Subject: Carton palletizer for small packing lines

We sell end-of-line equipment from a catalogue to small food and goods packers. Many of them still stack cartons by hand. We want to offer a palletizer: a six-axis arm with its own cabinet and base, delivered as one machine. We expect to sell 150 a year. It should be a middle-priced product.

It must handle 25 kg per lift, typically closed cartons of 600 x 400 mm and 250 mm high, held from above because they stand tightly together. They arrive on a conveyor across the back of the machine, with its rollers at 750 mm and its centre line 300 mm behind it. They go onto 1,200 x 1,000 mm pallets, 145 mm high, on both sides, so that one can be changed while the other fills. The finished stack is 2,000 mm high, pallet included. We need six lifts a minute, each set down within 3 mm. Pallets come by hand truck and must end up square to the machine.

Packed for moving, the machine may take 2.1 x 1.8 m of floor and weigh 500 kg. Customers shift it with a fork truck and stand it on uneven concrete. Halls are dry, with cardboard dust.

Supply is 220 V single phase, 3.5 kW, and air at 6 bar through a 6 mm hose. Our other grippers must fit, so please keep to ISO 9409-1-63-4-M6.

The customer's fence or scanner guards the cell, to ISO 10218, and the machine must work with it. A power cut must not drop the arm or the carton, and a trapped person must be freed without mains.

The designer's answer:

**Where the shoulder has to be**

I start with the worst cartons. A pallet beside the base begins about 430 mm from the arm's vertical axis, and its furthest carton centre is then 1,230 mm out and 430 mm back, or 1,303 mm away. The gripper and wrist put the wrist's pitch axis 379 mm above the carton's top. So the wrist works at 774 mm for the lowest layer and 2,379 mm for the highest.

I choose links of 830 and 690 mm, with the tool axis 190 mm to one side. The far carton then needs 1,289 mm in the plane of the arm. A fixed shoulder at 1,410 mm manages only √(1,520² − 969²) = 1,171 mm at the top layer. A fixed one at 2,010 mm manages 885 mm at the bottom. At 1,577 mm, midway between the wrist's two heights, it would just touch both layers, but with the arm dead straight and nothing left to lift a carton over its neighbours. So I put the shoulder on a lift that travels 600 mm, from 1,410 to 2,010 mm. Down, the arm reaches 1,381 mm at the lowest layer. Up, the shoulder is level with the top of the stack, and the links pass over it.

**What the joints carry**

With the arm level and the tool down, I estimate 30 kg of load and gripper and 8 kg of wrist at 1.52 m, 3 kg of forearm tube at 1.2 m, 17 kg of elbow and roll joints at 0.83 m, and 4 kg of upper tube at 0.41 m. That is about 760 Nm at the shoulder. The elbow sees about 270 Nm.

Planetary gearmotors would be cheaper, but 5 arcminutes of play at 1.52 m is already 2.2 mm of my 3 mm, and wires would have to go round them. I use strain wave gears with frameless motors and a hollow centre, in three sizes, each used twice:

- Base and shoulder: 6.4 Nm x 160 x 0.8 = 819 Nm, rated 810, peak 1,140.
- Elbow and roll: 3 Nm x 120 x 0.8 = 288 Nm, rated 280, peak 459.
- Pitch and tool: 1.27 Nm x 120 x 0.8 = 122 Nm, rated 120, peak 200.

The elbow has only a few per cent in hand at its rating. With the tool stretched out level, the carton's centre lies 125 mm beyond the cups, and shoulder, elbow and pitch need about 900, 410 and 140 Nm. That is above their ratings and below their peaks, so they may hold that pose only briefly. The spring brakes sit on the motor shafts; the large one's 8 Nm becomes 1,280 Nm at the output.

Each joint is a cartridge built on the bench: front ring, crossed roller bearing, gear, motor, brake, drive board and two encoder rings. It slides into a T-shaped housing. At 150 a year I sand cast the housings in A356 and machine only the seats and holes; milling each T from solid would turn most of the block into chips. The cartridge's round parts are turned. The output flanges are 7075, because the large gear's M12 heads press harder than 6061 can bear.

Radial screws hold the spigots between joints, housings and links, and dowels beside them carry the torque. At the large joints' peak, each of four Ø8 dowels takes 1,140 / (4 x 0.063) = 4.5 kN. Their holes are reamed through both mates at once, which avoids close hole positions. The price is that a spare must be reamed through its mate.

The links are drawn 6061 tubes, Ø108 and Ø100 with 4 mm walls, bonded over turned ends and cross-pinned. Cast links would need two more patterns. The upper tube's section modulus is 32,800 mm³, so 760 Nm gives 23 MPa. Stiffness matters more than strength here.

**A lift that cannot fall when a belt breaks**

The lift raises about 163 kg, or 1.6 kN. A belt hoist is fast but drops its load if the belt fails. I use a 25 x 10 ball screw in the middle of the column, under the arm's vertical axis, so the column's weight puts hardly any tilt on the rails. A 1 kW motor stands beside it and drives it 1:1 by a belt below the deck. It gives 2π x 4.8 Nm / 0.010 m, about 3.0 kN before losses, and I rate it at 2.5 kN. A second brake sits on the screw itself. The load turns the screw with 1.6 kN x 0.010 m / 2π = 2.5 Nm, so the brake's 8 Nm can hold it if the belt breaks.

The rails travel with the 200 mm square column, and four blocks stay on a mast behind it. The blocks are 162 mm apart in height, so 760 Nm becomes a pair of 4.7 kN forces, 2.35 kN per block. A bare 12 mm mast plate would bend some 33 mm at the lower blocks under that moment, so two deep ribs stand behind it. Mast and column are welded S235; the seats for blocks, screw, ball nut and arm are ground afterwards, since welding pulls them out of line.

**Standing still, and squaring the pallet**

A solid base plate would give stability by weight, which the 500 kg limit rules out. I weld a frame of 80 mm square tubes under an 8 mm deck, with a 20 mm pad where the mast bolts on. About the line of feet, 310 mm from the middle, the stretched arm tips with about 570 Nm, while some 500 kg of machine holds with 1,520 Nm. Floor anchors are to take the jolts, which must still be worked out.

A cross beam at the back stops the pallet. It is only 1,300 mm wide, so an 80 mm square guide draws out 420 mm from each end, with a pad flush with the beam's face. Fixed guides that long would make the machine 2,450 mm wide. The four base feet are set and locked from above through the deck.

**Holding cartons**

The gripper bar is an aluminium extrusion whose hollow is the vacuum chamber. It carries 33 bellows cups of Ø40. At −0.5 bar each holds about 63 N, 2.1 kN together, against 245 N of carton. Check valves close the uncovered cups. The air valve is open without current, so a power cut leaves the vacuum on while air lasts. When that runs out the carton drops, so a tank with a non-return valve and a safety valve feeds the inlet until the carton is let down. The tank would also keep the machine under pressure after the hall's air is shut off, so a lockable hand valve at its outlet cuts it off and vents the machine for service, once no carton is held. At a guessed 100 l of free air a minute, five minutes on a fall from 6 to 2 bar take 125 l. I supply a 150 l tank, which gives six minutes. It is too big for the cabinet, so it stands near the machine, clear of the pallets, and travels apart from it.

**Wires, stops and rescue**

The cabinet is folded 2 mm sheet, with a bulkhead between electrics and lift. Power and bus climb a drag chain and pass through the hollow joints from board to board. Air and gripper signals run outside in a conduit, which can be changed without opening a joint.

A safety relay takes the cell's fence or scanner, with a signal for each side, and all emergency stops. It cuts the only feed of the arm's brakes and gate drivers, so the arm stops whatever its control software does. A battery and a hold-to-run button let one arm brake be eased, or the column be raised, without mains.

**Order of building**

The base is welded and painted first. Mast, column and screw are joined and bolted on as one unit, and the wired cabinet is lowered over them. The arm goes up joint by joint, with wires threaded on the way, then gripper and conduit. A side panel gives access to the grease nipples, rails and screw; each joint's cover gives access to its board.

**Check against the brief**

- 25 kg: not yet shown. With the tool down, shoulder and elbow are only 6% and 4% under their ratings, by estimated weights and at rest, so the mean torque over a cycle must be worked out from weighed parts. Level tool only briefly.
- Both pallets, 2,000 mm stack and conveyor: met for reach: 1,289 mm of 1,381 at the lowest layer and of 1,475 at the highest, and 1,114 of 1,520 for the conveyor. Paths round a full stack are to be tested.
- Changing one pallet while the other fills: missed. The safety relay has a guard signal for each side, and a setting that keeps arm and carton out of an open one. But the shoulder sweeps about 350 mm round the arm's vertical axis, and the pallet's place begins at 430 mm, so someone there can reach it. Until a screen or a safe turning speed is worked out, that setting stays locked, and entering either side stops the arm. Whether someone there could also reach a carton at the conveyor is to be checked.
- Six lifts a minute: the full lift stroke up and down takes 6 s of the 10 s at 200 mm/s. To be tested.
- Within 3 mm: to be tested.
- Square pallets: provided for, by beam face and guide pads; how far a drawn-out guide gives under a pallet's push is to be worked out.
- Floor: met, about 1.88 x 1.61 m of 2.1 x 1.8 m with guides in, and with anchor plates and pendant cable counted. Whether the air tank counts, here and in the weight, is to be asked of the buyer.
- 500 kg: missed. I estimate 548 kg without the air tank, over two fifths of it base and guides. At least 48 kg must come out of the base, and its stiffness be worked out again.
- Fork truck: missed for trucks with narrow fixed tines, otherwise to be tested. The pockets are 805 mm apart and take 100 mm tines that span 820 to 990 mm over all. At 1,045 mm apart they would ask for a span of 1,060 mm, which is wider than some trucks can set. Narrow tines need pockets closer together, with the tilting worked out again. I put the machine's weight about 960 mm behind its front, 380 mm from the front pocket and 425 mm from the rear one, so the front tine carries 425 / 805 = 53%.
- Uneven floor: provided for, by six levelling feet; their travel must be set against customers' floors.
- Dust: filtered cabinet air and sealed joints; to be tested. The lift's rails and screw lie under the roof's open gap, and need a cover or wipers.
- 220 V: met. 3.5 kW: not yet shown. It rests on a cap in the controller, which is to be tested, with its cost in speed. Arm and lift average about 2 kW, but uncapped their peaks together would pass 3.5 kW for moments. So the controller holds the two together to 3.2 kW at the mains. The logic supply takes at most 0.27 kW more, which makes 3.47 kW. That spares only 30 W, so the cap's error must be worked out and the cap set lower to suit.
- Air at 6 bar, 6 mm hose: met at the inlet. The pressure left at the ejector, after several metres of hose, is to be tested.
- Tool face: met for bolt circle, pin, 40 mm bore and 80 mm rim. The flange is 84 mm like the joint behind it, which a gripper that centres on the rim would not pass over, so its last 8 mm are turned down to 80.
- Power cut and rescue: provided for the arm, to be tested; missed for the carton once the air runs out. How long the tank holds it is to be tested. A grip that needs no air, or a sure way to set the carton down in that time, must be found.
- ISO 10218: laid out, not yet assessed. The column enters the roof without bellows. A safety edge and slow teaching guard that gap, but in automatic it relies on the cell's guard. With one side open for a pallet change, that guard would no longer cover it, so the relay's locked setting also holds the lift to its teaching speed of 20 mm/s, from which the edge can stop it in time. A full stroke up and down then takes 60 s, far over the 10 s of one lift. The pace this leaves during a change is to be tested.
- Middle price: not costed; the parts must be priced before release.

**Not yet in the model**

- Release waits for these: a lighter base, fork pockets closer together, a cover or wipers for the lift's rails and screw, prices for the parts, an answer for the carton when the air runs out, and a screen or safe turning speed for work beside an open side.
- The air tank and its valves are bought and travel apart; they are not drawn.

design.py (build123d, millimetres) builds the pieces and their assembly, and ends with product, the parts list, where each made piece names the folder of its shop programs. Its other words: bodies: what moves as one, the first standing still; joins: how the copies of a body hold; joints: a tree, each at 0 in the pose drawn; holds_by: the pair that keeps a setting, or hand, or load; stops: copies that meet at the end of a range; couples: gears, screws, belts and cables; cables: drawn only; order: each copy with the way it comes from, and how far; show: about six seconds of the product at work; yearly: how many are made in a year; spec: the ratings, loads, sizes and flows of such a product; drives: what moves each axis; tools: tool points with their payload; unit: two parts of one bought reducer or screw; tolerances: datums, sizes and fits that matter, by piece. Part 1 of 6:

FILE: design.py
"""Carton palletizer: a six-axis arm on a screw lift, with its cabinet and base."""

import math
from collections import defaultdict
from dataclasses import dataclass, replace
from functools import cache, partial

from build123d import *


# ---------------------------------------------------------------- threads
PITCH = {3: 0.5, 4: 0.7, 5: 0.8, 6: 1, 8: 1.25, 10: 1.5, 12: 1.75, 16: 2}
CLEARANCE = {3: 3.4, 4: 4.5, 5: 5.5, 6: 6.6, 8: 9, 10: 11, 12: 13.5, 16: 17.5}
CAP_HEAD = {3: 5.5, 4: 7, 5: 8.5, 6: 10, 8: 13, 10: 16, 12: 18, 16: 24}
WASHERS = {8: (16, 8.4, 1.6), 10: (20, 10.5, 2), 16: (30, 17, 3)}  # ISO 7089: outside, bore, thickness
G1_8 = (9.73, 0.907)  # ISO 228 G1/8: diameter, pitch
CLOSE, SLIP, WIDE_SLIP, BOND, TIGHT = 0.03, 0.06, 0.1, 0.05, 0.015  # on diameter, taken on the shaft; CLOSE is the middle of H7/h6, SLIP of H7/g6
CLINCH_HOLE = 6.4  # for an M5 self-clinching nut
LEAD_IN = 0.5
EDGE_BREAK, HAND_OPENING = 0.3, 150  # on cut edges that a hand meets: round the outline, and round openings wider than this
SUNK = 0.3  # countersunk heads lie this far under a curved face

# ---------------------------------------------------------------- base
BASE_W, BASE_L, DECK_Z, GROUND_GAP = 700, 1620, 200, 12
DECK_T, FRONT_T = 8, 6
BEAM, BEAM_WALL = 80, 4
BEAM_X, BEAM_Z = (BASE_W - BEAM) / 2, DECK_Z - DECK_T - BEAM
POCKET_W, POCKET_H, POCKET_WALL, POCKET_YS = 200, 100, 4, (580, 1385)  # the machine's weight lies nearly midway between them
TOE_X, TOE_L, TOE_CHAMFER, TOE_T, TOE_LAP = 430, 765, 74, 4, 36
CROSS_L, CROSS, REAR_T = 1300, 90, 10
CROSS_Y, CROSS_Z = BASE_L + CROSS / 2, DECK_Z - CROSS / 2
BOX_H = DECK_Z - CROSS - DECK_T - GROUND_GAP  # of the plates that close the cross beam under its tube
GUIDE_IN, GUIDE_OUT, GUIDE_TRAVEL, GUIDE_SOLE_T = 15, 805, 420, 16
GUIDE_Y, GUIDE_Z = BASE_L + BEAM_WALL + BEAM / 2, DECK_Z - CROSS + BEAM_WALL + BEAM / 2
GUIDE_PAD, GUIDE_PAD_Z = (60, 70), 110  # flush with the cross beam's face, so that a pallet lies square against both
LOCK_XS, LOCK_BOLT_L = (-600, -530, -460, 460, 530, 600), 30
GUIDE_STOP, STOP_SCREW_L, STOP_NUT_H, TIE_W, TIE_T, TIE_LAP, TIE_ZS = 10, 45, 8, 32, 4, 40, (126, 136)  # a screw in the cross tube's middle runs in the slot of each guide's tie
FOOT_SEAT_Z, FOOT_BLOCK_D, FOOT_YS, FOOT_TOP, FOOT_THREAD = 50, 45, (130, 1565), 80, 44
KEY_HOLE, PLUG_GRIP = 14, 0.25  # the base's feet are set and locked from above, with hexagon keys through the deck
ANCHOR_W, ANCHOR_H, ANCHOR_T, ANCHOR_Y, ANCHOR_SCREWS, ANCHOR_SCREW_Z, ANCHOR_SLOT = 76, 85, 6, 1670, 40, 55, 26
ANCHOR_HOLE, ANCHOR_RIM = (70, 82), 25  # out and back from the plate's middle: behind the guide, where a hammer drill stands free
PAD_L, PAD_T, PAD_Y = 520, 20, 1010
BELT_WINDOW_W, GUARD_SCREWS, GUARD_GAP = 110, (140, 380), 16
PALLET_EYE_Y, PALLET_EYE_PITCH, DECK_HOLE, DECK_HOLE_Y = 850, 26, 40, 700

# ---------------------------------------------------------------- cabinet
SHEET = 2
CAB_W, CAB_FRONT, CAB_BACK, CAB_TOP = 350, 5, 1290, 1200
CAB_CHAMFER, CAB_RETURN, CAB_FLANGE = 25, 20, 35
CONSOLE_Z, CONSOLE_RUN = 900, 300  # the console rises at 45 degrees
SIDE_FROM, SIDE_TO = CAB_FRONT + CAB_CHAMFER + CAB_RETURN, CAB_BACK - CAB_CHAMFER - CAB_RETURN
FLANGE_SCREW_X, FLANGE_SCREW_YS = 197, (90, 370, 650, 930, 1210)
GRILLE, GRILLE_HOLE, FRONT_GRILLE_Z, SIDE_GRILLE_AT = 148, 125, 478, (495, 1068)
PANEL_HOLE = 22.3  # IEC 60947-5-1 panel hole
BUTTON_PITCH, BUTTON_UP = 65, 74
ISOLATOR_Z, SOCKET_Z = 768, 274
RECESS, RECESS_DEPTH, CORNER_GAP = (186, 156), 14, 3  # round the isolator; the gap lies between two flanges in the flat
SERVICE_PORT_AT, NETWORK_PORT_AT = (120, 402), (125, 335)
RELEASE_AT = (600, 1000)  # brake release on the left wall
INLET_Z, INLET_X = 255, 125  # mains and air come in at the back
CONVEYOR_SOCKET_AT = (-INLET_X, 355)
GUARD_SOCKETS = {"Guard socket": (INLET_X, 355), "Stop socket": (INLET_X, 405)}  # for the cell's scanner or fence, and its emergency stops
DOOR_W, DOOR_H, DOOR_AT, DOOR_GAP, DOOR_RIM = 580, 590, (400, 585), 3, 16
HINGE_ZS, HINGE_SCREWS, LOCK_IN, LOCK_GRIP, DOOR_STOP_W = (390, 780), (36, 32), 40, 30, 30
PLATE_W, PLATE_H, PLATE_T, PLATE_X, PLATE_AT, PLATE_SCREWS = 600, 650, 4, 147, (400, 575), (540, 520)
RAIL_L, RAIL_YS, RAIL_SCREWS, DUCT_YS = 500, (230, -250), 440, (130, -160)
HATCH, HATCH_LAP = ((170, 340), (0, 465), 3), 22  # opening, its middle and its rows of screws: for the lift motor and the belt's tension
LIFT_PANEL = ((330, 870), (935, 705), 5)  # in the left wall: for grease nipples, screw, rails, buffers and drag chain
EDGE_W, EDGE_H, EDGE_LEAD_AT = 10, 10, 6  # safety edge round the roof's opening
PENDANT_W, PENDANT_H, PENDANT_UP, PENDANT_BACK, PENDANT_FACE = 272, 218, 292, 32, 70
HOLDER_W, HOLDER_FROM, HOLDER_TO, HOLDER_LEDGE, HOLDER_HOOK, HOLDER_SCREWS = 70, 160, 330, 48, 22, (190, 215)
HOOK_TAPER, SLOT_FLARE, LOCK_PLAY, LOCK_RAMP = 10, 6, 0.3, (6, 2)  # lead-ins of the pendant's hook and the door's cam
ENTRY_HOLE, ENTRIES = 40, {"mains": (INLET_X, INLET_Z), "air": (-INLET_X, INLET_Z), "cell": (INLET_X, 380), "lift": (128, 532), "chain": (-50, 470)}  # in the bulkhead between electrics and lift

# ---------------------------------------------------------------- lift
AXIS_Y, STROKE = 890, 600
OVERTRAVEL, LIMIT_BEYOND = 12, 10  # past each end of the stroke: to the buffers, and to the axis of the limit switch
SEAT_DEPTH = 0.4  # what is ground off the seats of blocks, bearing unit, ball nut and arm after welding
COLUMN, COLUMN_WALL, COLUMN_Z, END_PLATE_T, TOP_Z = 200, 6, 307, 15, 1225
COLUMN_END_T = END_PLATE_T - SEAT_DEPTH
COLUMN_L = TOP_Z - COLUMN_Z - 2 * COLUMN_END_T
TOP_W, TOP_FROM, TOP_TO, TOP_GAP = 250, 750, 1230, 5
GUIDE_RAIL_X, GUIDE_RAIL_L, GUIDE_RAIL_PITCH, STRIP_W, STRIP_T = 65, 880, 60, 40, 12
GUIDE_RAIL_Z, STRIP_Y = COLUMN_Z + COLUMN_END_T + COLUMN_L / 2, AXIS_Y + COLUMN / 2 + STRIP_T
BLOCK_L, BLOCK_H, BLOCK_HOLES, BLOCK_PORT, BLOCK_ZS = 84, 40, 35, 31, (980, 1142)  # size 25 profile rail block, with a grease port in one end
SEAT_W, SEAT_FROM, SUPPORT_SEAT = 52, 940, 76
MAST_Y, MAST_W, MAST_T, MAST_TOP = STRIP_Y + BLOCK_H - SEAT_DEPTH, 220, 12, 1182
MAST_FOOT_W, MAST_FOOT_L, MAST_FOOT_T = 320, 500, 20
MAST_Z = DECK_Z + MAST_FOOT_T
SUPPORT_Z = MAST_Z - SEAT_DEPTH
CAP_W, CAP_FROM, CAP_TO, CAP_T, MAT_T, MAT_LEAD = 224, MAST_Y + MAST_T, 1217, 4, 10, (100, 1200)  # closes the roof's opening behind the column
CAP_Z = MAST_TOP - MAT_T - CAP_T
MAST_BOLTS = [(x, y) for x in (-135, 135) for y in (800, 940, 1080, 1220)]
RIB_X, RIB_T, RIB_FOOT, RIB_HEAD = 100, 8, 195, 50
LUG_W, LUG_L, BUFFER_X, BUFFER_Y = 56, 46, 66, 955
BUFFER_H, TOP_BUFFER_H, TOP_BUFFER_Y = COLUMN_Z - OVERTRAVEL - MAST_Z, 30, 1020  # the lower ones give 7 from full speed, and nothing else meets within 10
STOP_Z = COLUMN_Z + COLUMN_END_T + STROKE + OVERTRAVEL + TOP_BUFFER_H
LIMIT_ZS = (COLUMN_Z - LIMIT_BEYOND, COLUMN_Z + COLUMN_END_T + STROKE + LIMIT_BEYOND)
SCREW_LEAD, NUT_D, NUT_PCD, SUPPORT_PCD, SUPPORT_H = 10, 40, 54, 70, 50  # 25 x 10 ball screw in an FK20 support
NUT_FLANGE, NUT_FLANGE_T, NUT_SEAT, NIPPLE_L = 68, 12, 6.5, 80  # the nut's grease nipple reaches out past the column
GREASE_Y, GREASE_PITCH, GREASE_SCREWS, GREASE_BLOCK, GREASE_PORT, GREASE_LINE, ELBOW_RISE = 1080, 22, 96, 20, 12, 4, 6  # the rail blocks are greased from the left rib
MOTOR_Y, MOTOR_PILOT, MOTOR_PCD = 1165, 110, 145  # 130 frame servo motor
MOTOR_PLATE, MOTOR_PLATE_T, MOTOR_PLATE_SCREWS = (180, 150), 10, (156, 90)
PULLEY_D, PULLEY_Z, BELT_W = 47, 170, 15  # 30 teeth, 5 mm pitch
BELT_WINDOW, BELT_WINDOW_Y = (BELT_WINDOW_W, MOTOR_Y - AXIS_Y + BELT_WINDOW_W), (AXIS_Y + MOTOR_Y) / 2
SCREW_BRAKE_D, SCREW_BRAKE_H, SCREW_BRAKE_PCD, SCREW_BRAKE_POST, SCREW_END_Z = 102, 25, 90, 35, 146  # holds the lift without the belt
SCREW_KEY, MOTOR_KEY, END_WASHER = (17, 5, 3, 50), (22, 6, 3.5, 25), (28, 6.6, 3)  # DIN 6885 A: shaft, width and height, depth of seat, length
SKIRT_FROM, SKIRT_H, SKIRT_SCREWS = 1030, 50, (180, 140)
HEM, HEM_NOTCH = 6, 8  # the skirt's lower edge is curled inward, and its corners are notched for curl and punch
CONDUIT_D, CONDUIT_AT, CONDUIT_RISE, CONDUIT_ANGLE, CONDUIT_TILT = 24, (100, 769), 24, -10, 25
TURRET_HOLDER, TURRET_SCREWS, TURRET_FOOT_T, TURRET_EYE, TURRET_LEAN = (80, 96), 52, 5, 18, 30  # grips the conduit on the base housing, at this angle and depth
CLIP_X, CLIP_ZS, HARNESS_HOLE = 76, (560, 820, 1080), 28
CHAIN, CHAIN_R, CHAIN_ENDS, CHAIN_BEND_Z, CHAIN_POST_T, HARNESS_Y = (24, 28), 50, (375, 615), 720, 4, -42
CHAIN_GAP = 6  # between chain and column
KEY_PORT_AT = (CHAIN_R, 920)  # plugged hole in the bulkhead, for the screws of the chain's moving end
BULKHEAD_Y = TOP_FROM - TOP_GAP - SHEET

# ---------------------------------------------------------------- arm
SHOULDER_Z, ARM_X, UPPER_ARM, FOREARM, WRIST_X = 1410, 224, 830, 690, 190
FOREARM_RISE = 7
UPPER_TUBE_D, FORE_TUBE_D, TUBE_WALL, TUBE_NECK = 108, 100, 4, 14
TUBE_PILOT, GLUE_LINE, TUBE_PIN = 60, 0.2, (8, 12)  # each tube is bonded over its ends' pilots with structural epoxy, and cross-pinned
SHOULDER_BORE, ELBOW_BORE, FOREARM_BORE = 84, 90, 82  # in those pilots
FOOT_D, FOOT_T, FOOT_NECK, FOOT_PCD, FOOT_BOLTS, FOOT_PILOT = 226, 26, 165, 196, 8, 130
FOOT_DOWEL, FOOT_DOWEL_IN = (8, 28), 12  # and how far the two upright ones enter the top plate
HOLDER_ZS, HOLDER_ANGLE, FOREARM_HOLDERS, STRAP_W, STRAP_PITCH = (1640, 2054), -108, (230, 550), 8, 28

# What all joints share; depths count back from the joint's front face
BAND, FRONT_WALL, GAP, COLLAR, POCKET_FLOOR, BOLT_FLOOR = 3, 18, 2, 4, 14, 8
RING_SCREW_AT, COVER_SCREW_AT, COVER_SPIGOT, COVER_SCREWS = 13, 5, 15, 4
COVER_RELIEF, COVER_RELIEF_L = 1.2, 8  # lets the O-ring pass the screw holes
PRY_GROOVE = (1.2, 1.5)  # the seam takes a screwdriver's blade: width, depth
ROTOR_BEARING_W, WINDING, BRAKE_H, BRAKE_HUB, POST_H, BOARD_T = 7, 5, 16, 12, 23, 1.6
ENCODER_H, ENCODER_HUB, ENCODER_LIP, ENCODER_GAP = 4, 6, 2, 1.3  # the gap lies between ring and board, and leaves 0.4 over the sensor
SHIELD_T, PRELOAD_GAP, CUP_PILOT, CLIP_PLAY = 7, 1, 3, 0.1
V_RING_W, V_RING_SQUEEZE, V_RING_STRETCH = 4.5, 0.5, 0.025
SOCKET_H, LINK_ANGLE, POLE_PITCH, POLE_HOLE, SIGNAL_PITCH, SIGNAL_HOLE = 8, 150, 7.5, 3.2, 2, 0.8
# On the back of the drive board: angles, distance from the rim, and in pitches the places of the power poles and of the four signal pins
SOCKETS = {"Link socket": ((0, -LINK_ANGLE), 18, (-1, 1), 0), "Motor socket": ((90,), 11, (-1, 0, 1), 2)}
HEAT_BLOCK, HEAT_BLOCK_Y, HEAT_PAD_T, COVER_FLOOR = (60, 12), 36, 1.2, 3  # from the large joints' bridge to their cover
CASE_SCREWS, SHIELD_SCREWS, CUP_SCREWS, LEAD_HOLE, LEAD_AT = 4, 4, 8, 13, 8.5


@dataclass(frozen=True)
class Size:
    """One size of joint. All but barrel, length."""

    name: str
    shell: str  # name of its front ring and cover
    barrel: float  # housing, outside
    wall: float
    register: float  # housing, the bore that takes front ring and cover
    register_l: float
    length: float  # front face to top of cover
    cover: tuple  # height, edge radius
    collar: float  # output flange
    spigot: tuple  # diameter, length
    radial: tuple  # thread and length of the radial screws
    count: int  # screws in each of the main circles
    dowel: tuple  # diameter and length of the radial dowels
    dowels: tuple  # their places, in pitches of the screws
    roller: tuple  # crossed roller bearing: bore, outside, width
    roller_bolts: tuple  # inner ring: thread, circle
    ring_bolts: tuple  # through front ring and outer ring into the gear case: thread, circle, depth of seat, length
    seal: tuple  # bore, outside, width
    skirt: float  # front ring, round the bearing
    gear: tuple  # strain wave size, ratio
    cup: tuple  # outside, length, boss diameter, boss thickness
    cup_bolts: tuple  # thread, circle, length
    spline: tuple  # outside, width
    spline_bolts: tuple  # thread, circle, length
    spline_count: int
    gear_case: float
    case_bolts: tuple  # thread, circle
    stator: tuple  # outside, bore, length
    motor_case: float
    shaft: tuple  # bearing seat, bore
    clip: tuple  # DIN 471 circlip on the shaft's ends: thickness, groove, width at the lugs, shaft beyond the groove
    washer: tuple  # ground shaft washer that the V-ring runs on: number, bore, outside, thickness
    bearing: tuple  # number, outside
    shield: tuple  # outside, thread
    brake: tuple  # outside, screw thread
    board: tuple  # outside, bore, circle of posts
    encoder: tuple  # nonius ring: outside, pole pairs, radius of its sensor
    tube: tuple  # outside, bore
    gutter: float  # radius at which the wires pass the motor
    phase: float  # motor leads in PTFE: 6, 2.5 or 1 mm2
    shim: float = 0  # friction shim between hub and cup, where the bearing's bore keeps the cup's screws on a small circle

    roller_back = property(lambda j: FRONT_WALL + j.roller[2])
    hub_back = property(lambda j: j.roller_back + (2 - j.cup[3] if j.cup[2] < j.roller[0] else 1))
    cup_back = property(lambda j: j.hub_back + j.cup[1])
    spline_front = property(lambda j: j.cup_back - j.spline[1])
    spline_seat = property(lambda j: j.cup_back - j.spline_bolts[0])
    wave_front = property(lambda j: j.spline_front + 2)
    washer_seat = property(lambda j: j.wave_front - j.clip[0] - CLIP_PLAY - j.clip[3])
    shaft_front = property(lambda j: j.washer_seat - j.washer[3])
    gear_back = property(lambda j: j.cup_back + 4)
    case_floor = property(lambda j: j.cup_back + 7)
    stator_front = property(lambda j: j.case_floor + 1)
    case_back = property(lambda j: j.stator_front + j.stator[2] + 4)
    shield_back = property(lambda j: j.case_back + SHIELD_T)
    shield_pcd = property(lambda j: (j.stator[0] + j.motor_case) / 2)
    shaft_back = property(lambda j: j.shield_back + POST_H - ENCODER_GAP - ENCODER_LIP)
    board_back = property(lambda j: j.shield_back + POST_H + BOARD_T)
    tube_back = property(lambda j: j.board_back + ENCODER_GAP + ENCODER_H + ENCODER_HUB)
    barrel_back = property(lambda j: j.length - j.cover[0])
    flat = property(lambda j: j.shaft[0] / 2 - 2.3)  # of the shaft's two ends, from the axis
    cup_bore = property(lambda j: j.tube[0] + 2)
    heat_block = property(lambda j: j.length - COVER_FLOOR - j.board_back - 2 * HEAT_PAD_T)


LARGE = Size("Large", "Large", barrel=200, wall=7, register=190, register_l=22, length=200, cover=(14, 6), collar=140, spigot=(126, 22), radial=(6, 16), count=10, dowel=(8, 16), dowels=(2, 4, 6, 8),
             roller=(80, 165, 22), roller_bolts=(6, 97), ring_bolts=(8, 148, 8.5, 45), seal=(115, 130, 12), skirt=180,
             gear=(45, 160), cup=(114, 58, 72, 8), cup_bolts=(12, 54, 35), spline=(155, 26), spline_bolts=(8, 140, 35), spline_count=10, gear_case=180, case_bolts=(5, 168),
             stator=(115, 72, 38), motor_case=131, shaft=(35, 27), clip=(1.5, 31.3, 5.2, 2.6), washer=(81106, 30, 47, 3), bearing=(6807, 47), shield=(131, 4), brake=(92, 4),
             board=(116, 28, 106), encoder=(56, 64, 24.3), tube=(25, 20), gutter=78, phase=4)
MEDIUM = Size("Medium", "Medium", barrel=178, wall=7, register=168, register_l=22, length=192, cover=(18, 12), collar=134, spigot=(120, 22), radial=(6, 16), count=8, dowel=(8, 16), dowels=(1, 4, 7),
              roller=(55, 120, 15), roller_bolts=(5, 65), ring_bolts=(6, 105, 11, 35), seal=(75, 90, 8), skirt=136,
              gear=(32, 120), cup=(82, 44, 52, 6), cup_bolts=(8, 40, 25), spline=(110, 20), spline_bolts=(5, 100, 30), spline_count=16, gear_case=136, case_bolts=(5, 123),
              stator=(94, 58, 34), motor_case=110, shaft=(30, 22), clip=(1.5, 26.6, 4.7, 2.1), washer=(81105, 25, 42, 3), bearing=(6806, 42), shield=(116, 4), brake=(74, 4),
              board=LARGE.board, encoder=LARGE.encoder, tube=(21, 17), gutter=72, phase=2.8)
SMALL = Size("Small", "Small", barrel=110, wall=6, register=102, register_l=84, length=184, cover=(12, 8), collar=84, spigot=(72, 16), radial=(4, 12), count=8, dowel=(6, 16), dowels=(1.5, 6.5),
             roller=(35, 95, 15), roller_bolts=(4, 45), ring_bolts=(5, 83, 11, 30), seal=(55, 68, 8), skirt=100,
             gear=(25, 120), cup=(63, 37, 40, 4), cup_bolts=(5, 24, 30), spline=(85, 16), spline_bolts=(4, 75, 20), spline_count=16, gear_case=100, case_bolts=(3, 92),
             stator=(68, 44, 30), motor_case=82, shaft=(25, 17), clip=(1.2, 22, 4.3, 1.7), washer=(81104, 20, 35, 2.75), bearing=(6805, 37), shield=(86, 3), brake=(56, 3),
             board=(86, 17, 78), encoder=(34.5, 32, 13.5), tube=(15, 11), gutter=46, phase=1.8, shim=0.15)
SLIM = replace(MEDIUM, shell="Slim", barrel=160, register=150, length=178, cover=(14, 10), gutter=62.5)  # the medium works in a narrower barrel


@dataclass(frozen=True)
class Tee:
    """A joint's housing: a barrel, and a side outlet with a socket for the next link."""

    name: str
    size: Size
    outlet: float  # outside
    socket: tuple  # diameter, length of the spigot that it takes
    drop: float  # front face to the outlet's axis
    reach: float  # barrel's axis to the outlet's end
    clock: float  # degrees by which the pattern of dowels is turned in the socket
    blend: float


BASE_TEE = Tee("Base", LARGE, outlet=140, socket=LARGE.spigot, drop=76, reach=128, clock=180, blend=5)
SHOULDER_TEE = Tee("Shoulder", LARGE, outlet=170, socket=(156, 22), drop=90, reach=120, clock=0, blend=4)
ELBOW_TEE = Tee("Elbow", MEDIUM, outlet=140, socket=(126, 22), drop=84, reach=108, clock=90, blend=4)
ROLL_TEE = Tee("Roll", SLIM, outlet=134, socket=MEDIUM.spigot, drop=92, reach=134, clock=-90, blend=4)
PITCH_TEE = Tee("Pitch", SMALL, outlet=102, socket=(90, 16), drop=112, reach=76, clock=0, blend=3)
TOOL_TEE = Tee("Tool", SMALL, outlet=84, socket=SMALL.spigot, drop=118, reach=72, clock=90, blend=3)
TEES = (BASE_TEE, SHOULDER_TEE, ELBOW_TEE, ROLL_TEE, PITCH_TEE, TOOL_TEE)
FOOT_H = SHOULDER_Z - BASE_TEE.drop - GAP - COLLAR - TOP_Z
UPPER_COLLARS, ROOT_L = ((170, 3), (134, 10)), 36  # diameter and height at shoulder and elbow; length of the forearm's root
UPPER_TUBE_FROM = SHOULDER_TEE.reach + UPPER_COLLARS[0][1] + TUBE_NECK
UPPER_TUBE_L = UPPER_ARM - UPPER_TUBE_FROM - ELBOW_TEE.reach - UPPER_COLLARS[1][1] - TUBE_NECK
FORE_TUBE_FROM = ROLL_TEE.drop + GAP + COLLAR + ROOT_L + TUBE_NECK
FORE_TUBE_L = FOREARM - FORE_TUBE_FROM - PITCH_TEE.reach - COLLAR - TUBE_NECK

# No hole for a dowel or cross pin is made in one piece alone. Each of these pairs is pushed home and screwed together dry, before any bearing goes in (a tube and its ends: in their bonding jig).
# The holes are then drilled and reamed through both at once, and the pair is match-marked, parted and washed. A spare comes without them, and is reamed through its mate.
REAMED_TOGETHER = (("Top plate", "Arm foot"), ("Arm foot", "Large output flange"), ("Base housing", "Large output flange"), ("Shoulder housing", "Shoulder end"), ("Upper arm tube", "Shoulder end"),
                   ("Upper arm tube", "Elbow end"), ("Elbow housing", "Elbow end"), ("Roll housing", "Medium output flange"), ("Forearm root", "Medium output flange"), ("Forearm tube", "Forearm root"),
                   ("Forearm tube", "Wrist end"), ("Pitch housing", "Wrist end"), ("Tool housing", "Small output flange"), ("Tool flange", "Small output flange"),
                   *((f"{tee.name} housing", f"{tee.size.shell} front ring") for tee in TEES))

# ---------------------------------------------------------------- tool
TOOL_FLANGE_L, TOOL_PCD, TOOL_PILOT, TOOL_PIN, TOOL_RIM = 27, 63, 40, 6, (80, 8)  # ISO 9409-1-63-4-M6; the rim's diameter and length
SPACER_L, SPACER_D, SPACER_BORE, SPACER_HEAD, SPACER_FOOT, SPACER_T, SPACER_SCREWS = 150, 48, 40, 78, (90, 94), 8, (66, 70)
SPACER_NECK = 14  # keeps the weld clear of the screws' heads
SPACER_TUBE_L = SPACER_L - 2 * SPACER_T - SPACER_NECK
BAR_L, BAR_W, BAR_H, BAR_WALL, BAR_FLOOR, BAR_PORT = 460, 130, 42, 3.5, 6, 11
END_CAP_T, GASKET_T, EJECTOR_Z = 6, 1, -23
CUP_D, CUP_H, CUP_PITCH, CUP_GRID = 40, 36, 41, (11, 3)
VALVE_X, VALVE_SCREWS, SWITCH_X = -115, 50, -170


# ================================================================ features that many pieces use
LOW, HIGH = (Align.CENTER, Align.CENTER, Align.MIN), (Align.CENTER, Align.CENTER, Align.MAX)
FLIP = Rot(180, 0, 0)


def outline(*corners):
    """A face in XY through corners (x, y), or (x, y, radius) where one is rounded."""
    face = Face(Wire.make_polygon([c[:2] for c in corners]))
    for x, y, radius in (c for c in corners if len(c) > 2):
        face = face.fillet_2d(radius, [min(face.vertices(), key=lambda v: math.hypot(v.X - x, v.Y - y))])
    return face if face.normal_at().Z > 0 else -face


def half_section(*corners):
    """The half section of a round piece: corners (diameter, z), with a third number for a chamfer, or below zero for a radius."""
    points, drawn = [Vector(c[0] / 2, c[1]) for c in corners], []
    for k, (corner, p) in enumerate(zip(corners, points)):
        size = corner[2] if len(corner) > 2 else 0
        if size > 0:
            drawn += [tuple(p + (q - p).normalized() * size)[:2] for q in (points[k - 1], points[(k + 1) % len(points)])]
        else:
            drawn.append((p.X, p.Y, -size) if size else (p.X, p.Y))
    return Plane.XZ * outline(*drawn)


def sleeve(outside, bore, z0, z1, mode=Mode.ADD):
    revolve(half_section((bore, z0), (outside, z0), (outside, z1), (bore, z1)), Axis.Z, mode=mode)


def hole(*corners):
    """Cuts a hole of this half section at each place, downward from the face."""
    add(Solid.revolve(half_section((0, corners[0][1]), *corners, *([(0, corners[-1][1])] if corners[-1][0] else [])), 360, Axis.Z), mode=Mode.SUBTRACT)


def drilled(d, depth):
    hole((d, 1), (d, -depth))


def tap_drill(d, pitch=None):
    return round((d - (pitch or PITCH[d])) * 20) / 20


def tapped(d, depth):
    """A blind thread, drilled three pitches deeper."""
    core, floor = tap_drill(d), depth + 3 * PITCH[d]
    hole((d, 1), (d, -depth), (core, -depth), (core, -floor), (0, -floor - core / 2 / math.tan(math.radians(70))))


def reamed(d, depth):
    """A blind H7 hole for a dowel."""
    hole((d, 1), (d, -depth), (d - 0.2, -depth), (0, -depth - (d - 0.2) / 2 / math.tan(math.radians(59))))


def counterbored(d, seat, depth):
    hole((CAP_HEAD[d] + 1, 1), (CAP_HEAD[d] + 1, -seat), (CLEARANCE[d], -seat), (CLEARANCE[d], -depth))


def countersunk(d, depth):
    mouth = 2.24 * d + 2 * SUNK
    hole((mouth + 2, 1), (CLEARANCE[d], (CLEARANCE[d] - mouth) / 2), (CLEARANCE[d], -depth))


def circle(pcd, count, z=0, down=False, half=False):
    """Places on a bolt circle; half: shifted by half a pitch; down: the holes open downward."""
    return [Rot(0, 0, (k + half / 2) * 360 / count) * Pos(pcd / 2, 0, z) * (FLIP if down else Pos()) for k in range(count)]


def around(d, count, z):
    """Places round a cylinder, each facing outward."""
    return [at * Rot(0, 90, 0) for at in circle(d, count, z, half=True)]


def dowel_places(j, d, z):
    """Dowels carry torque and tilt across a spigot; their uneven spacing lets a pair go together only as it was reamed."""
    return [Rot(0, 0, k * 360 / j.count) * Pos(d / 2, 0, z) * Rot(0, 90, 0) for k in j.dowels]


def screw_places(j, d, z):
    """The radial screws beside them, which take out the spigot's play."""
    return [at for k, at in enumerate(around(d, j.count, z)) if k + 0.5 not in j.dowels]


def corners(width, height, z=0):
    return [Pos(x * width / 2, y * height / 2, z) for x in (-1, 1) for y in (-1, 1)]


def frame(origin, x_dir, z_dir):
    return Plane(origin, x_dir, z_dir).location


def box_tube(width, height, wall):
    with BuildSketch() as section:
        RectangleRounded(width, height, 2 * wall)
        RectangleRounded(width - 2 * wall, height - 2 * wall, wall, mode=Mode.SUBTRACT)
    return section.sketch


# Sheet is drawn flat and folded; the inside radius is one thickness.
K_FACTOR = 0.38


def allowance(t, angle):
    return math.radians(abs(angle)) * t * (1 + K_FACTOR)


def setback(t, angle):
    """From a bend's line in the flat to the outside apex of the folded corner."""
    return 2 * t * math.tan(math.radians(abs(angle) / 2)) - allowance(t, angle) / 2


def folded(flat, t, bends):
    """Folds a blank. Each bend is (from, to, angle), with its flange on the left; the face at the origin side of all bends stays."""
    lines = []
    for a, b, angle in bends:
        a, b = Vector(a), Vector(b)
        half = Vector(0, 0, 1).cross(b - a).normalized() * allowance(t, angle) / 2
        lines.append((a, b, half, angle))
    faces = flat.cut(*(outline(*(tuple(p)[:2] for p in (a - half, b - half, b + half, a + half))) for a, b, half, _ in lines)).faces()
    moves, solids = {}, []
    for a, b, half, angle in lines:
        parent, flange = (min(range(len(faces)), key=lambda k: faces[k].distance_to((a + b) / 2 + half * side)) for side in (-1.1, 1.1))
        move, up = moves.setdefault(parent, Pos()), Vector(0, 0, t)
        axis = Axis(a - half + up * (2 if angle > 0 else -1), (b - a) * math.copysign(1, angle))
        solids.append(move * Solid.revolve(Face(Wire.make_polygon([a - half, b - half, b - half + up, a - half + up])), abs(angle), axis))
        moves[flange] = move * Pos(axis.position) * Location((0, 0, 0), axis.direction, abs(angle)) * Pos(-axis.position - half * 2)
    solids += [moves[k] * Solid.extrude(face, (0, 0, t)) for k, face in enumerate(faces)]
    return solids[0].fuse(*solids[1:])


def open_edges(piece, t):
    """The cut edges on both faces of a sheet of thickness t that lie open to the hand; holes for fasteners, controls and grilles stay square."""
    across = lambda edge: abs(edge.length - t) < 1e-6
    covered = [edge for face in piece.faces() for rim in face.inner_wires() if max(rim.bounding_box().size) < HAND_OPENING for edge in rim.edges()]
    return [edge for face in piece.faces() if any(map(across, face.edges())) for edge in face.edges() if not across(edge) and edge not in covered]


# ================================================================ joint cartridge: +z toward the output, z = 0 the front face
@cache
def make_front_ring(j):
    """Carries the output seal and the crossed roller bearing, and centres the cartridge in its housing."""
    back, step = -j.roller_back - 4, min(j.register_l + 2, j.roller_back + 1)
    lip, wall, (thread, pcd, seat, _) = j.seal[1] - 6, (j.barrel - j.register) / 2, j.ring_bolts
    with BuildPart() as ring:
        revolve(half_section((lip, 0, LEAD_IN), (j.barrel, 0, 1), (j.barrel, -BAND), (j.register - SLIP, -BAND), (j.register - SLIP, -step, 0.3), (j.skirt, -step), (j.skirt, back, LEAD_IN),
                             (j.roller[1], back, LEAD_IN), (j.roller[1], -FRONT_WALL), (j.seal[1], -FRONT_WALL, 1), (j.seal[1], -BAND), (lip, -BAND)), Axis.Z)
        with Locations(circle(pcd, j.count)):
            counterbored(thread, seat, FRONT_WALL)
        with Locations(screw_places(j, j.register, -RING_SCREW_AT)):
            tapped(j.radial[0], j.radial[1] - wall + 2)
        with Locations(dowel_places(j, j.register, -RING_SCREW_AT)):
            reamed(j.dowel[0], j.dowel[1] - wall + 1)
    return ring.part


@cache
def make_output_flange(j):
    """Centres the cup and takes its torque at the hub, is screwed to the bearing's inner ring, and enters the next link's socket."""
    top, seat, hub, pilot = GAP + COLLAR + j.spigot[1], j.tube[0] - 1, j.shim - j.hub_back, -j.hub_back - CUP_PILOT
    well, pocket = (pcd + CAP_HEAD[thread] + 2 for thread, pcd, *_ in (j.roller_bolts, j.cup_bolts))
    wall, middle = (j.spigot[0] - well) / 2, top - j.spigot[1] / 2
    with BuildPart() as flange:
        revolve(half_section((well, top, LEAD_IN), (j.spigot[0] - SLIP, top, 1), (j.spigot[0] - SLIP, GAP + COLLAR), (j.collar, GAP + COLLAR, LEAD_IN), (j.collar, GAP, LEAD_IN), (j.seal[0], GAP),
                             (j.seal[0], -FRONT_WALL, 1), (j.roller[0] - CLOSE, -FRONT_WALL), (j.roller[0] - CLOSE, hub, LEAD_IN), (j.cup_bore - CLOSE, hub), (j.cup_bore - CLOSE, pilot, 0.3),
                             (seat, pilot, 0.3), (seat, -POCKET_FLOOR, LEAD_IN), (pocket, -POCKET_FLOOR), (pocket, BOLT_FLOOR, 0.3), (well, BOLT_FLOOR)), Axis.Z)
        with Locations(circle(j.roller_bolts[1], j.count, BOLT_FLOOR)):
            drilled(CLEARANCE[j.roller_bolts[0]], BOLT_FLOOR + FRONT_WALL)
        with Locations(circle(j.cup_bolts[1], CUP_SCREWS, -POCKET_FLOOR)):
            drilled(CLEARANCE[j.cup_bolts[0]], j.hub_back - POCKET_FLOOR)
        with Locations(screw_places(j, j.spigot[0], middle)):
            tapped(j.radial[0], j.radial[1] - 3.5) if wall > j.radial[1] else drilled(j.radial[0], wall + 1)
        with Locations(dowel_places(j, j.spigot[0], middle)):
            reamed(j.dowel[0], j.dowel[1] - j.wall + 1) if wall > j.dowel[1] else drilled(j.dowel[0], wall + 1)
    return flange.part


@cache
def make_gear_case(j):
    """Holds the circular spline on the bearing's outer ring, and keeps the grease in."""
    front, room, relief = -j.roller_back, j.cup[0] + 4, (j.roller[0] + j.roller[1]) / 2 + 6
    pilot = [(j.roller[1] - CLOSE, front, LEAD_IN)] + ([(j.roller[1] - CLOSE, front - 5), (j.gear_case, front - 5, LEAD_IN)] if j.gear_case > j.roller[1] else [])
    thread, pcd, seat, length = j.ring_bolts
    with BuildPart() as case:
        revolve(half_section((relief, front), *pilot, (pilot[-1][0], -j.gear_back, LEAD_IN), (j.spline[0], -j.gear_back, LEAD_IN), (j.spline[0], -j.spline_front), (room, -j.spline_front, LEAD_IN),
                             (room, front - 1), (relief, front - 1)), Axis.Z)
        with Locations(circle(pcd, j.count, front)):
            tapped(thread, seat + length - j.roller_back + 1.5)
        with Locations(circle(j.spline_bolts[1], j.spline_count, -j.spline_front, down=True, half=True)):
            tapped(j.spline_bolts[0], j.spline_bolts[2] - j.spline_seat + j.spline_front + 1) if j is SMALL else drilled(j.spline_bolts[0], j.spline_front - j.roller_back)
        with Locations(circle(j.case_bolts[1], CASE_SCREWS, -j.gear_back, down=True, half=True)):
            tapped(j.case_bolts[0], 12)
    return case.part


@cache
def make_motor_case(j):
    """Takes the stator, the seal between gear and motor, and the front rotor bearing, which floats on its wave washer."""
    nose, pilot, seal = -(j.cup_back - 5), -(j.cup_back + 1), j.shaft[0] + 7
    seat, floor = -(j.stator_front + WINDING), -j.case_floor
    with BuildPart() as case:
        revolve(half_section((seal, nose, 0.3), (j.bearing[1] + 7, nose, LEAD_IN), (j.bearing[1] + 7, pilot), (j.spline[0] - CLOSE, pilot, LEAD_IN), (j.spline[0] - CLOSE, -j.gear_back), (j.gear_case, -j.gear_back, LEAD_IN),
                             (j.gear_case, -j.gear_back - 6, LEAD_IN), (j.motor_case, -j.gear_back - 6), (j.motor_case, -j.case_back, LEAD_IN), (j.stator[0], -j.case_back, LEAD_IN), (j.stator[0], seat), (j.stator[0] - 4, seat),
                             (j.stator[0] - 4, floor), (j.bearing[1], floor, 0.3), (j.bearing[1], floor + ROTOR_BEARING_W), (seal - 1.5, floor + ROTOR_BEARING_W), (seal - 1.5, nose - 4), (seal, nose - 4)), Axis.Z)
        with Locations(circle(j.case_bolts[1], CASE_SCREWS, -j.gear_back - 6, down=True, half=True)):
            drilled(CLEARANCE[j.case_bolts[0]], 6)
        with Locations(circle(j.shield_pcd, SHIELD_SCREWS, -j.case_back, down=True, half=True)):
            tapped(j.shield[1], 8)
        with Locations(lead_hole(j)):
            drilled(LEAD_HOLE, 10)
    return case.part


def lead_hole(j):
    return frame((0, j.motor_case / 2, LEAD_AT - j.case_back), (1, 0, 0), (0, 1, 0))


@cache
def make_rotor_shaft(j, stock=0):
    """Hollow, with a flat and a circlip at each end for wave generator and brake hub, and a round nose for the V-ring's washer; stock is left on the seats of bearings and seal until they are ground."""
    d, bore = j.shaft
    front, rotor, seat, end = -j.shaft_front, -(j.stator_front + WINDING), d + stock, d - 2 - CLOSE
    rotor_back, hub = rotor + 2 * WINDING - j.stator[2], -j.shield_back - BRAKE_HUB
    nose = j.washer[1] - BOND
    groove = lambda z: [(end, z), (j.clip[1], z), (j.clip[1], z - j.clip[0] - CLIP_PLAY), (end, z - j.clip[0] - CLIP_PLAY)]
    with BuildPart() as shaft:
        revolve(half_section((bore, front), (nose, front, 0.3), (nose, -j.washer_seat), (end, -j.washer_seat, 0.3), *groove(j.clip[0] + CLIP_PLAY - j.wave_front),
                             (end, 6 - j.cup_back), (seat, 6 - j.cup_back, LEAD_IN), (seat, -j.stator_front), (d + 3, -j.stator_front),
                             (d + 3, rotor + 2), (d + 12, rotor + 2, 0.3), (d + 12, rotor), (d + 8 - BOND, rotor), (d + 8 - BOND, rotor_back, LEAD_IN), (d + 3, rotor_back), (d + 3, -j.case_back),
                             (seat, -j.case_back), (seat, -j.shield_back, LEAD_IN), (end, -j.shield_back), *groove(hub), (end, -j.shaft_back, 0.3), (bore, -j.shaft_back)), Axis.Z)
        for z, align in ((6 - j.cup_back, Align.MIN), (-j.shield_back, Align.MAX)):
            with Locations((j.flat - CLOSE / 2, 0, z)):
                Box(5, d, 40, align=(Align.MIN, Align.CENTER, align), mode=Mode.SUBTRACT)
    return shaft.part


@cache
def make_end_shield(j):
    """Closes the motor, and carries the brake and the board's posts. The rear bearing is clamped between its lip and the brake, and locates the rotor both ways."""
    front, back, lip = -(j.case_back - 3), -j.shield_back, j.bearing[1] - 4
    with BuildPart() as shield:
        revolve(half_section((lip, front), (j.stator[0] - CLOSE, front, LEAD_IN), (j.stator[0] - CLOSE, -j.case_back), (j.shield[0], -j.case_back, LEAD_IN), (j.shield[0], back, LEAD_IN),
                             (j.bearing[1], back, 0.3), (j.bearing[1], back + ROTOR_BEARING_W), (lip, back + ROTOR_BEARING_W)), Axis.Z)
        with Locations(circle(j.shield_pcd, SHIELD_SCREWS, back, down=True, half=True)):
            drilled(CLEARANCE[j.shield[1]], SHIELD_T)
        with Locations(circle(j.brake[0] - 9, 3, back, down=True)):
            drilled(j.brake[1], SHIELD_T + 3)
        with Locations(circle(j.board[2], 3, back, down=True, half=True)):
            drilled(3, SHIELD_T + 3)
    return shield.part


@cache
def make_cable_tube(j):
    """Bonded into the output flange; shields the wires from the rotor and turns the output encoder ring."""
    d, bore = j.tube
    seat, shoulder = d - 1 - BOND, ENCODER_H + ENCODER_HUB - j.tube_back
    with BuildPart() as tube:
        revolve(half_section((bore, -POCKET_FLOOR - 1), (seat, -POCKET_FLOOR - 1, 0.3), (seat, -j.hub_back - CUP_PILOT), (d, -j.hub_back - CUP_PILOT), (d, shoulder), (seat, shoulder), (seat, -j.tube_back, 0.3), (bore, -j.tube_back)), Axis.Z)
    return tube.part


O_RING_AT, O_RING_GROOVE, O_RING_UNDER = 11.8, (2.8, 1.7), 3.5  # for a greased 2 mm cord: the groove's width and depth, the ring's bore under the register


@cache
def make_cover(j):
    """z = 0 is its shoulder; the crown lies below. Its threads are blind, and lie outside the O-ring."""
    height, radius = j.cover
    fit, band, root = j.register - WIDE_SLIP, j.register + COVER_RELIEF - 0.3, j.register - 2 * O_RING_GROOVE[1]
    near, far, seam = O_RING_AT - O_RING_GROOVE[0] / 2, O_RING_AT + O_RING_GROOVE[0] / 2, j.barrel - 2 * PRY_GROOVE[1]
    with BuildPart() as cover:
        revolve(half_section((0, -height), (j.barrel, -height, -radius), (j.barrel, -PRY_GROOVE[0], 0.3), (seam, -PRY_GROOVE[0]), (seam, 0), (band, 0), (band, COVER_RELIEF_L, 0.3), (fit, COVER_RELIEF_L), (fit, near), (root, near), (root, far), (fit, far), (fit, COVER_SPIGOT, LEAD_IN),
                             (j.register - 8, COVER_SPIGOT, LEAD_IN), (j.register - 8, COVER_RELIEF_L), (j.register - 18, COVER_RELIEF_L, LEAD_IN), (j.register - 18, COVER_FLOOR - height), (0, COVER_FLOOR - height)), Axis.Z)
        with Locations(around(band, COVER_SCREWS, COVER_SCREW_AT)):
            tapped(3, 6)
    return cover.part


@cache
def make_drive_board(j):
    """z = 0 is its back, with the sockets; the bridge faces the motor."""
    outside, bore, pcd = j.board
    with BuildPart() as board:
        sleeve(outside, bore, 0, BOARD_T)
        with Locations(circle(pcd, 3, BOARD_T, half=True)):
            drilled(3.2, BOARD_T)
        for name in SOCKETS:
            for (x, y), d in socket_pins(name):
                with Locations([at * Pos(x, y, BOARD_T) for at in socket_places(j, name)]):
                    drilled(d, BOARD_T)
    return board.part


def socket_radius(j, name):
    return j.board[0] / 2 - SOCKETS[name][1]


def socket_places(j, name):
    return [Rot(0, 0, angle) * Pos(socket_radius(j, name), 0) for angle in SOCKETS[name][0]]


def socket_pins(name):
    """Place and hole of each: the power poles, then the signal pins."""
    *_, poles, signals = SOCKETS[name]
    return [((0, k * POLE_PITCH), POLE_HOLE) for k in poles] + [((at.position.X, at.position.Y + signals * POLE_PITCH), SIGNAL_HOLE) for at in corners(SIGNAL_PITCH, SIGNAL_PITCH)]


@cache
def make_slab(width, height, t):
    with BuildPart() as slab:
        Box(width, height, t, align=LOW)
    return slab.part


# ---------------------------------------------------------------- housings: the outlet points along +x
def outlet_frame(tee):
    return frame((tee.reach, 0, -tee.drop), (0, 0, 1), (1, 0, 0))


def ring_screws(tee):
    """The front ring's radial screws, less those that the outlet covers."""
    free = lambda p: p.X < 0 or math.hypot(p.Y, tee.drop - RING_SCREW_AT) > tee.outlet / 2 + tee.blend + 1.2 * tee.size.radial[0]
    return [at for at in screw_places(tee.size, tee.size.barrel, -RING_SCREW_AT) if free(at.position)]


def ring_dowels(j):
    return dowel_places(j, j.barrel, -RING_SCREW_AT)


def cover_screws(j):
    return around(j.barrel, COVER_SCREWS, COVER_SCREW_AT - j.barrel_back)


def round_socket(tee, pattern, d):
    """Screws or dowels round the socket, or round the spigot in it, in the outlet's frame."""
    return [Rot(0, 0, tee.clock) * at for at in pattern(tee.size, d, -tee.socket[1] / 2)]


def round_outlet(tee, pattern):
    return [outlet_frame(tee) * at for at in round_socket(tee, pattern, tee.outlet)]


TURRET_SEAT = Rot(0, 0, TURRET_HOLDER[0]) * frame((LARGE.barrel / 2, 0, -TURRET_HOLDER[1]), (0, -1, 0), (1, 0, 0))


def turret_screws(z=0):
    return [Pos(0, side * TURRET_SCREWS / 2, z) for side in (-1, 1)]


def tee_body(tee, barrel, outlet, blend, past):
    """Barrel and outlet of these diameters, blended, and running past the three ends."""
    with BuildPart() as body:
        with Locations((0, 0, -tee.drop)):
            Cylinder(barrel / 2, 4 * tee.size.length, rotation=(0, 0, 180))
            Cylinder(outlet / 2, tee.reach + past, rotation=(0, 90, 0), align=LOW)
        if blend:
            fillet(body.edges().filter_by(GeomType.BSPLINE), blend)
        split(bisect_by=Plane.XY.offset(past - BAND), keep=Keep.BOTTOM)
        split(bisect_by=Plane.XY.offset(-tee.size.barrel_back - past), keep=Keep.TOP)
    return body.part


def tee_room(tee, past):
    return tee_body(tee, tee.size.barrel - 2 * tee.size.wall, tee.socket[0] - 4, 0, past)


def bored_seat(d, depth):
    return [(d + 2 * LEAD_IN, 0), (d, -LEAD_IN), (d, -depth)]


def cover_seat(j):
    return bored_seat(j.register + COVER_RELIEF, COVER_RELIEF_L) + [(j.register, -COVER_RELIEF_L - 1.5), (j.register, -COVER_SPIGOT - 1)]

@cache
def make_housing(tee):
    j = tee.size
    seats = [(Pos(0, 0, -BAND), bored_seat(j.register, j.register_l)), (Pos(0, 0, -j.barrel_back) * FLIP, cover_seat(j)), (outlet_frame(tee), bored_seat(tee.socket[0], tee.socket[1] + 1))]
    with BuildPart() as housing:
        add(tee_body(tee, j.barrel, tee.outlet, tee.blend, 0))
        add(tee_room(tee, 1), mode=Mode.SUBTRACT)
        for at, ((mouth, _), *seat) in seats:
            with Locations(at):
                hole((mouth + 2, 1), *seat)
        with Locations(ring_screws(tee) + round_outlet(tee, screw_places)):
            countersunk(j.radial[0], j.wall + 0.5)
        with Locations(ring_dowels(j) + round_outlet(tee, dowel_places)):
            drilled(j.dowel[0], j.wall + 0.5)
        with Locations(cover_screws(j)):
            countersunk(3, j.wall)
        if tee is BASE_TEE:
            with Locations(TURRET_SEAT), Locations(turret_screws()):
                drilled(4, j.wall + 0.5)
    return housing.part


# ---------------------------------------------------------------- foot, links and tool
def socket(j, z):
    """Corners of the socket for an output flange, whose mouth is at z and opens upward."""
    return [(j.spigot[0], z - j.spigot[1] - 1), (j.spigot[0], z, LEAD_IN)]


def round_foot(pattern):
    return pattern(LARGE, FOOT_NECK, FOOT_H - LARGE.spigot[1] / 2)


def foot_dowels(z):
    """Upright, from the foot into the top plate."""
    return circle(FOOT_PCD, 2, z)


@cache
def make_arm_foot():
    with BuildPart() as foot:
        revolve(half_section((FOOT_PILOT - 10, -4), (FOOT_PILOT - 0.1, -4, LEAD_IN), (FOOT_PILOT - 0.1, 0), (FOOT_D, 0, 1), (FOOT_D, FOOT_T, 2), (FOOT_NECK, FOOT_T, -3), (FOOT_NECK, FOOT_H, 1),
                             *socket(LARGE, FOOT_H)[::-1], (FOOT_PILOT - 10, FOOT_H - LARGE.spigot[1] - 1)), Axis.Z)
        with Locations(circle(FOOT_PCD, FOOT_BOLTS, FOOT_T, half=True)):
            drilled(CLEARANCE[12], FOOT_T)
        with Locations(foot_dowels(FOOT_T)):
            drilled(FOOT_DOWEL[0], FOOT_T)
        with Locations(round_foot(screw_places)):
            countersunk(6, (FOOT_NECK - LARGE.spigot[0]) / 2 + 1)
        with Locations(round_foot(dowel_places)):
            drilled(FOOT_DOWEL[0], (FOOT_NECK - LARGE.spigot[0]) / 2 + 1)
    return foot.part


def tube_neck(d, bore, z, flare=0):
    """Corners of the neck and the pilot for a tube of diameter d, rising from z."""
    pilot, shoulder = d - 2 * (TUBE_WALL + GLUE_LINE), z + TUBE_NECK
    return [(d, z, -flare), (d, shoulder), (pilot, shoulder), (pilot, shoulder + TUBE_PILOT, 1), (bore, shoulder + TUBE_PILOT, LEAD_IN)]


def tube_pins(d, z):
    """Two opposed pins set an end's turn on its tube, and back up the bond."""
    return [at * Rot(0, 90, 0) for at in circle(d, 2, z)]


@cache
def make_tube_end(tee, collar, height, tube, bore):
    """Bonded into a tube; its spigot, below z = 0, enters a housing's socket."""
    j, (d, length) = tee.size, tee.socket
    pocket = [(bore, -6), (d - 34, -6), (d - 34, -length, LEAD_IN)] if d - 34 > bore + 4 else [(bore, -length, LEAD_IN)] if d - bore > 20 else [(bore, 0), (d - 16, 0), (d - 16, -length, LEAD_IN)]
    wall = (d - pocket[-1][0]) / 2
    with BuildPart() as end:
        revolve(half_section((d - SLIP, -length, 1), (d - SLIP, 0), (collar, 0, 0.3), (collar, height, LEAD_IN), *tube_neck(tube, bore, height, 12 * (collar - tube > 25)), *pocket), Axis.Z)
        with Locations(round_socket(tee, screw_places, d)):
            drilled(j.radial[0], wall + 1) if wall < 15 else tapped(j.radial[0], 11)
        with Locations(round_socket(tee, dowel_places, d)):
            drilled(j.dowel[0], wall + 1) if wall < 15 else reamed(j.dowel[0], j.dowel[1] - j.wall + 1)
        with Locations(tube_pins(tube, height + TUBE_NECK + TUBE_PILOT / 2)):
            drilled(TUBE_PIN[0], (tube - bore) / 2 + 1)
    return end.part


def make_shoulder_end():
    return make_tube_end(SHOULDER_TEE, *UPPER_COLLARS[0], UPPER_TUBE_D, SHOULDER_BORE)


def make_elbow_end():
    return make_tube_end(ELBOW_TEE, *UPPER_COLLARS[1], UPPER_TUBE_D, ELBOW_BORE)


def make_wrist_end():
    return make_tube_end(PITCH_TEE, PITCH_TEE.outlet + 1, COLLAR, FORE_TUBE_D, FOREARM_BORE)


def round_collar(j, pattern):
    """Screws or dowels round a piece that sits on an output flange and is flush with its collar."""
    return pattern(j, j.collar, j.spigot[1] / 2)


@cache
def make_forearm_root():
    """Sits on the roll joint's flange, and tapers to the forearm tube."""
    d, length = MEDIUM.spigot
    with BuildPart() as root:
        revolve(half_section((d, 0, LEAD_IN), (MEDIUM.collar, 0, LEAD_IN), (MEDIUM.collar, length + 4), *tube_neck(FORE_TUBE_D, FOREARM_BORE, ROOT_L), (FOREARM_BORE, length + 1), (d, length + 1)), Axis.Z)
        with Locations(round_collar(MEDIUM, screw_places)):
            countersunk(6, 8)
        with Locations(round_collar(MEDIUM, dowel_places)):
            drilled(MEDIUM.dowel[0], 8)
        with Locations(tube_pins(FORE_TUBE_D, ROOT_L + TUBE_NECK + TUBE_PILOT / 2)):
            drilled(TUBE_PIN[0], (FORE_TUBE_D - FOREARM_BORE) / 2 + 1)
    return root.part


def link_pins(d, length):
    return tube_pins(d, TUBE_PILOT / 2) + tube_pins(d, length - TUBE_PILOT / 2)


@cache
def make_arm_tube(d, length, pinned=True):
    with BuildPart() as tube:
        sleeve(d, d - 2 * TUBE_WALL, 0, length)
        if pinned:
            with Locations(link_pins(d, length)):
                drilled(TUBE_PIN[0], TUBE_WALL + 1)
    return tube.part


@cache
def make_tool_flange():
    """Its face, at the top, is ISO 9409-1-63-4-M6."""
    d, length = SMALL.spigot
    with BuildPart() as flange:
        revolve(half_section((d, 0, LEAD_IN), (SMALL.collar, 0, LEAD_IN), (SMALL.collar, TOOL_FLANGE_L - TOOL_RIM[1], LEAD_IN), (TOOL_RIM[0], TOOL_FLANGE_L - TOOL_RIM[1]), (TOOL_RIM[0], TOOL_FLANGE_L, 1), (TOOL_PILOT, TOOL_FLANGE_L, LEAD_IN), (TOOL_PILOT, TOOL_FLANGE_L - 6), (0, TOOL_FLANGE_L - 6), (0, length + 1), (d, length + 1)), Axis.Z)
        with Locations(circle(TOOL_PCD, 4, TOOL_FLANGE_L, half=True)):
            drilled(6, TOOL_FLANGE_L - length - 1)
        with Locations((TOOL_PCD / 2, 0, TOOL_FLANGE_L)):
            drilled(TOOL_PIN, TOOL_FLANGE_L - length - 1)
        with Locations(round_collar(SMALL, screw_places)):
            countersunk(4, 7)
        with Locations(round_collar(SMALL, dowel_places)):
            drilled(SMALL.dowel[0], 7)
    return flange.part


@cache
def make_spacer_head():
    """z = 0 lies on the tool flange; the tube is welded to its neck, over the upper pilot."""
    bore, neck = SPACER_BORE - 8, SPACER_T + SPACER_NECK
    with BuildPart() as head:
        revolve(half_section((bore, -4), (TOOL_PILOT - CLOSE, -4, LEAD_IN), (TOOL_PILOT - CLOSE, 0), (SPACER_HEAD, 0, LEAD_IN), (SPACER_HEAD, SPACER_T, LEAD_IN), (SPACER_D, SPACER_T, -1.5),
                             (SPACER_D, neck, 2.5), (SPACER_BORE - 0.4, neck), (SPACER_BORE - 0.4, neck + 6, LEAD_IN), (bore, neck + 6)), Axis.Z)
        with Locations(circle(TOOL_PCD, 4, SPACER_T, half=True)):
            drilled(CLEARANCE[6], SPACER_T)
        with Locations((TOOL_PCD / 2, 0, SPACER_T)):
            drilled(TOOL_PIN + 0.1, SPACER_T)
    return head.part


def spacer_foot_flat():
    with BuildSketch() as flat:
        RectangleRounded(*SPACER_FOOT, 10)
        Circle(SPACER_BORE / 2 - 4, mode=Mode.SUBTRACT)
        with Locations(corners(*SPACER_SCREWS)):
            Circle(CLEARANCE[6] / 2 + 0.2, mode=Mode.SUBTRACT)
        with Locations(circle(TOOL_PCD, 4, half=True)):
            Circle(4, mode=Mode.SUBTRACT)  # way for the key to the flange screws
    return flat.sketch


# The gripper: x along the bar, z = 0 its top face
BAR_SCREWS = [(y * (BAR_W - BAR_PORT) / 2, -BAR_H / 2 + z * (BAR_H - BAR_PORT) / 2) for y in (-1, 1) for z in (-1, 1)]
SLOT_Y, SLOT_LIP, SLOT_W, SLOT_DEPTH = SPACER_SCREWS[1] / 2, 3, 16, 10


def bar_chamber():
    """The vacuum chamber, across the bar."""
    side, port, slot = BAR_W / 2 - BAR_WALL - 1.5, BAR_W / 2 - BAR_PORT, SLOT_W / 2 + BAR_WALL
    half = [(SLOT_Y - slot, -BAR_WALL - 1.5), (SLOT_Y - slot, -SLOT_DEPTH - BAR_WALL), (side, -SLOT_DEPTH - BAR_WALL), (side, BAR_PORT - BAR_H), (port, BAR_PORT - BAR_H), (port, BAR_FLOOR - BAR_H)]
    return outline(*((y, z, 1) for y, z in half + [(-y, z) for y, z in half[::-1]]))


def bar_section():
    with BuildSketch() as section:
        with Locations((0, -BAR_H / 2)):
            RectangleRounded(BAR_W, BAR_H, 2)
        add(bar_chamber(), mode=Mode.SUBTRACT)
        with Locations((-SLOT_Y, 0), (SLOT_Y, 0)):
            Rectangle(8, 2 * SLOT_DEPTH, mode=Mode.SUBTRACT)
            with Locations((0, -(SLOT_LIP + SLOT_DEPTH) / 2)):
                RectangleRounded(SLOT_W, SLOT_DEPTH - SLOT_LIP, 1, mode=Mode.SUBTRACT)
        with Locations((-BAR_W / 2, -BAR_H / 2), (BAR_W / 2, -BAR_H / 2)):
            Rectangle(3, 4, mode=Mode.SUBTRACT)
    return section.sketch


def cup_places():
    return [Pos(at.position.X, at.position.Y, -BAR_H) * FLIP for at in GridLocations(CUP_PITCH, CUP_PITCH, *CUP_GRID).local_locations]


def bar_end(side):
    return frame((side * BAR_L / 2, 0, 0), (0, side, 0), (side, 0, 0))


@cache
def make_gripper_bar():
    with BuildPart() as bar:
        extrude(Plane.YZ * bar_section(), BAR_L / 2, both=True)
        with Locations(cup_places() + [Pos(SWITCH_X, 0)]):
            drilled(G1_8[0], BAR_FLOOR)
        with Locations(bar_end(-1), bar_end(1)), Locations(BAR_SCREWS):
            tapped(5, 14)
    return bar.part


def end_cap_flat():
    with BuildSketch() as flat:
        with Locations((0, -BAR_H / 2)):
            RectangleRounded(BAR_W + 4, BAR_H + 4, 4)
        with Locations(BAR_SCREWS):
            Circle(CLEARANCE[5] / 2, mode=Mode.SUBTRACT)
    return flat.sketch


@cache
def make_end_cap(ported):
    with BuildPart() as cap:
        extrude(end_cap_flat(), END_CAP_T)
        if ported:
            with Locations((0, EJECTOR_Z, END_CAP_T)):
                drilled(20, END_CAP_T)  # M20 x 1.5 for the ejector
    return cap.part


def gasket_flat():
    with BuildSketch() as flat:
        add(end_cap_flat())
        with Locations((0, EJECTOR_Z - 2)):
            SlotOverall(BAR_W - 2 * BAR_PORT - 4, 22, mode=Mode.SUBTRACT)
    return flat.sketch


@cache
def make_gasket():
    with BuildPart() as gasket:
        extrude(gasket_flat(), GASKET_T)
    return gasket.part


# ================================================================ base; flat plates lie on z = 0
def flange_screws():
    return [Pos(side * FLANGE_SCREW_X, y) for side in (-1, 1) for y in FLANGE_SCREW_YS]


def base_feet(z=0):
    return [Pos(side * BEAM_X, y, z) for side in (-1, 1) for y in FOOT_YS]
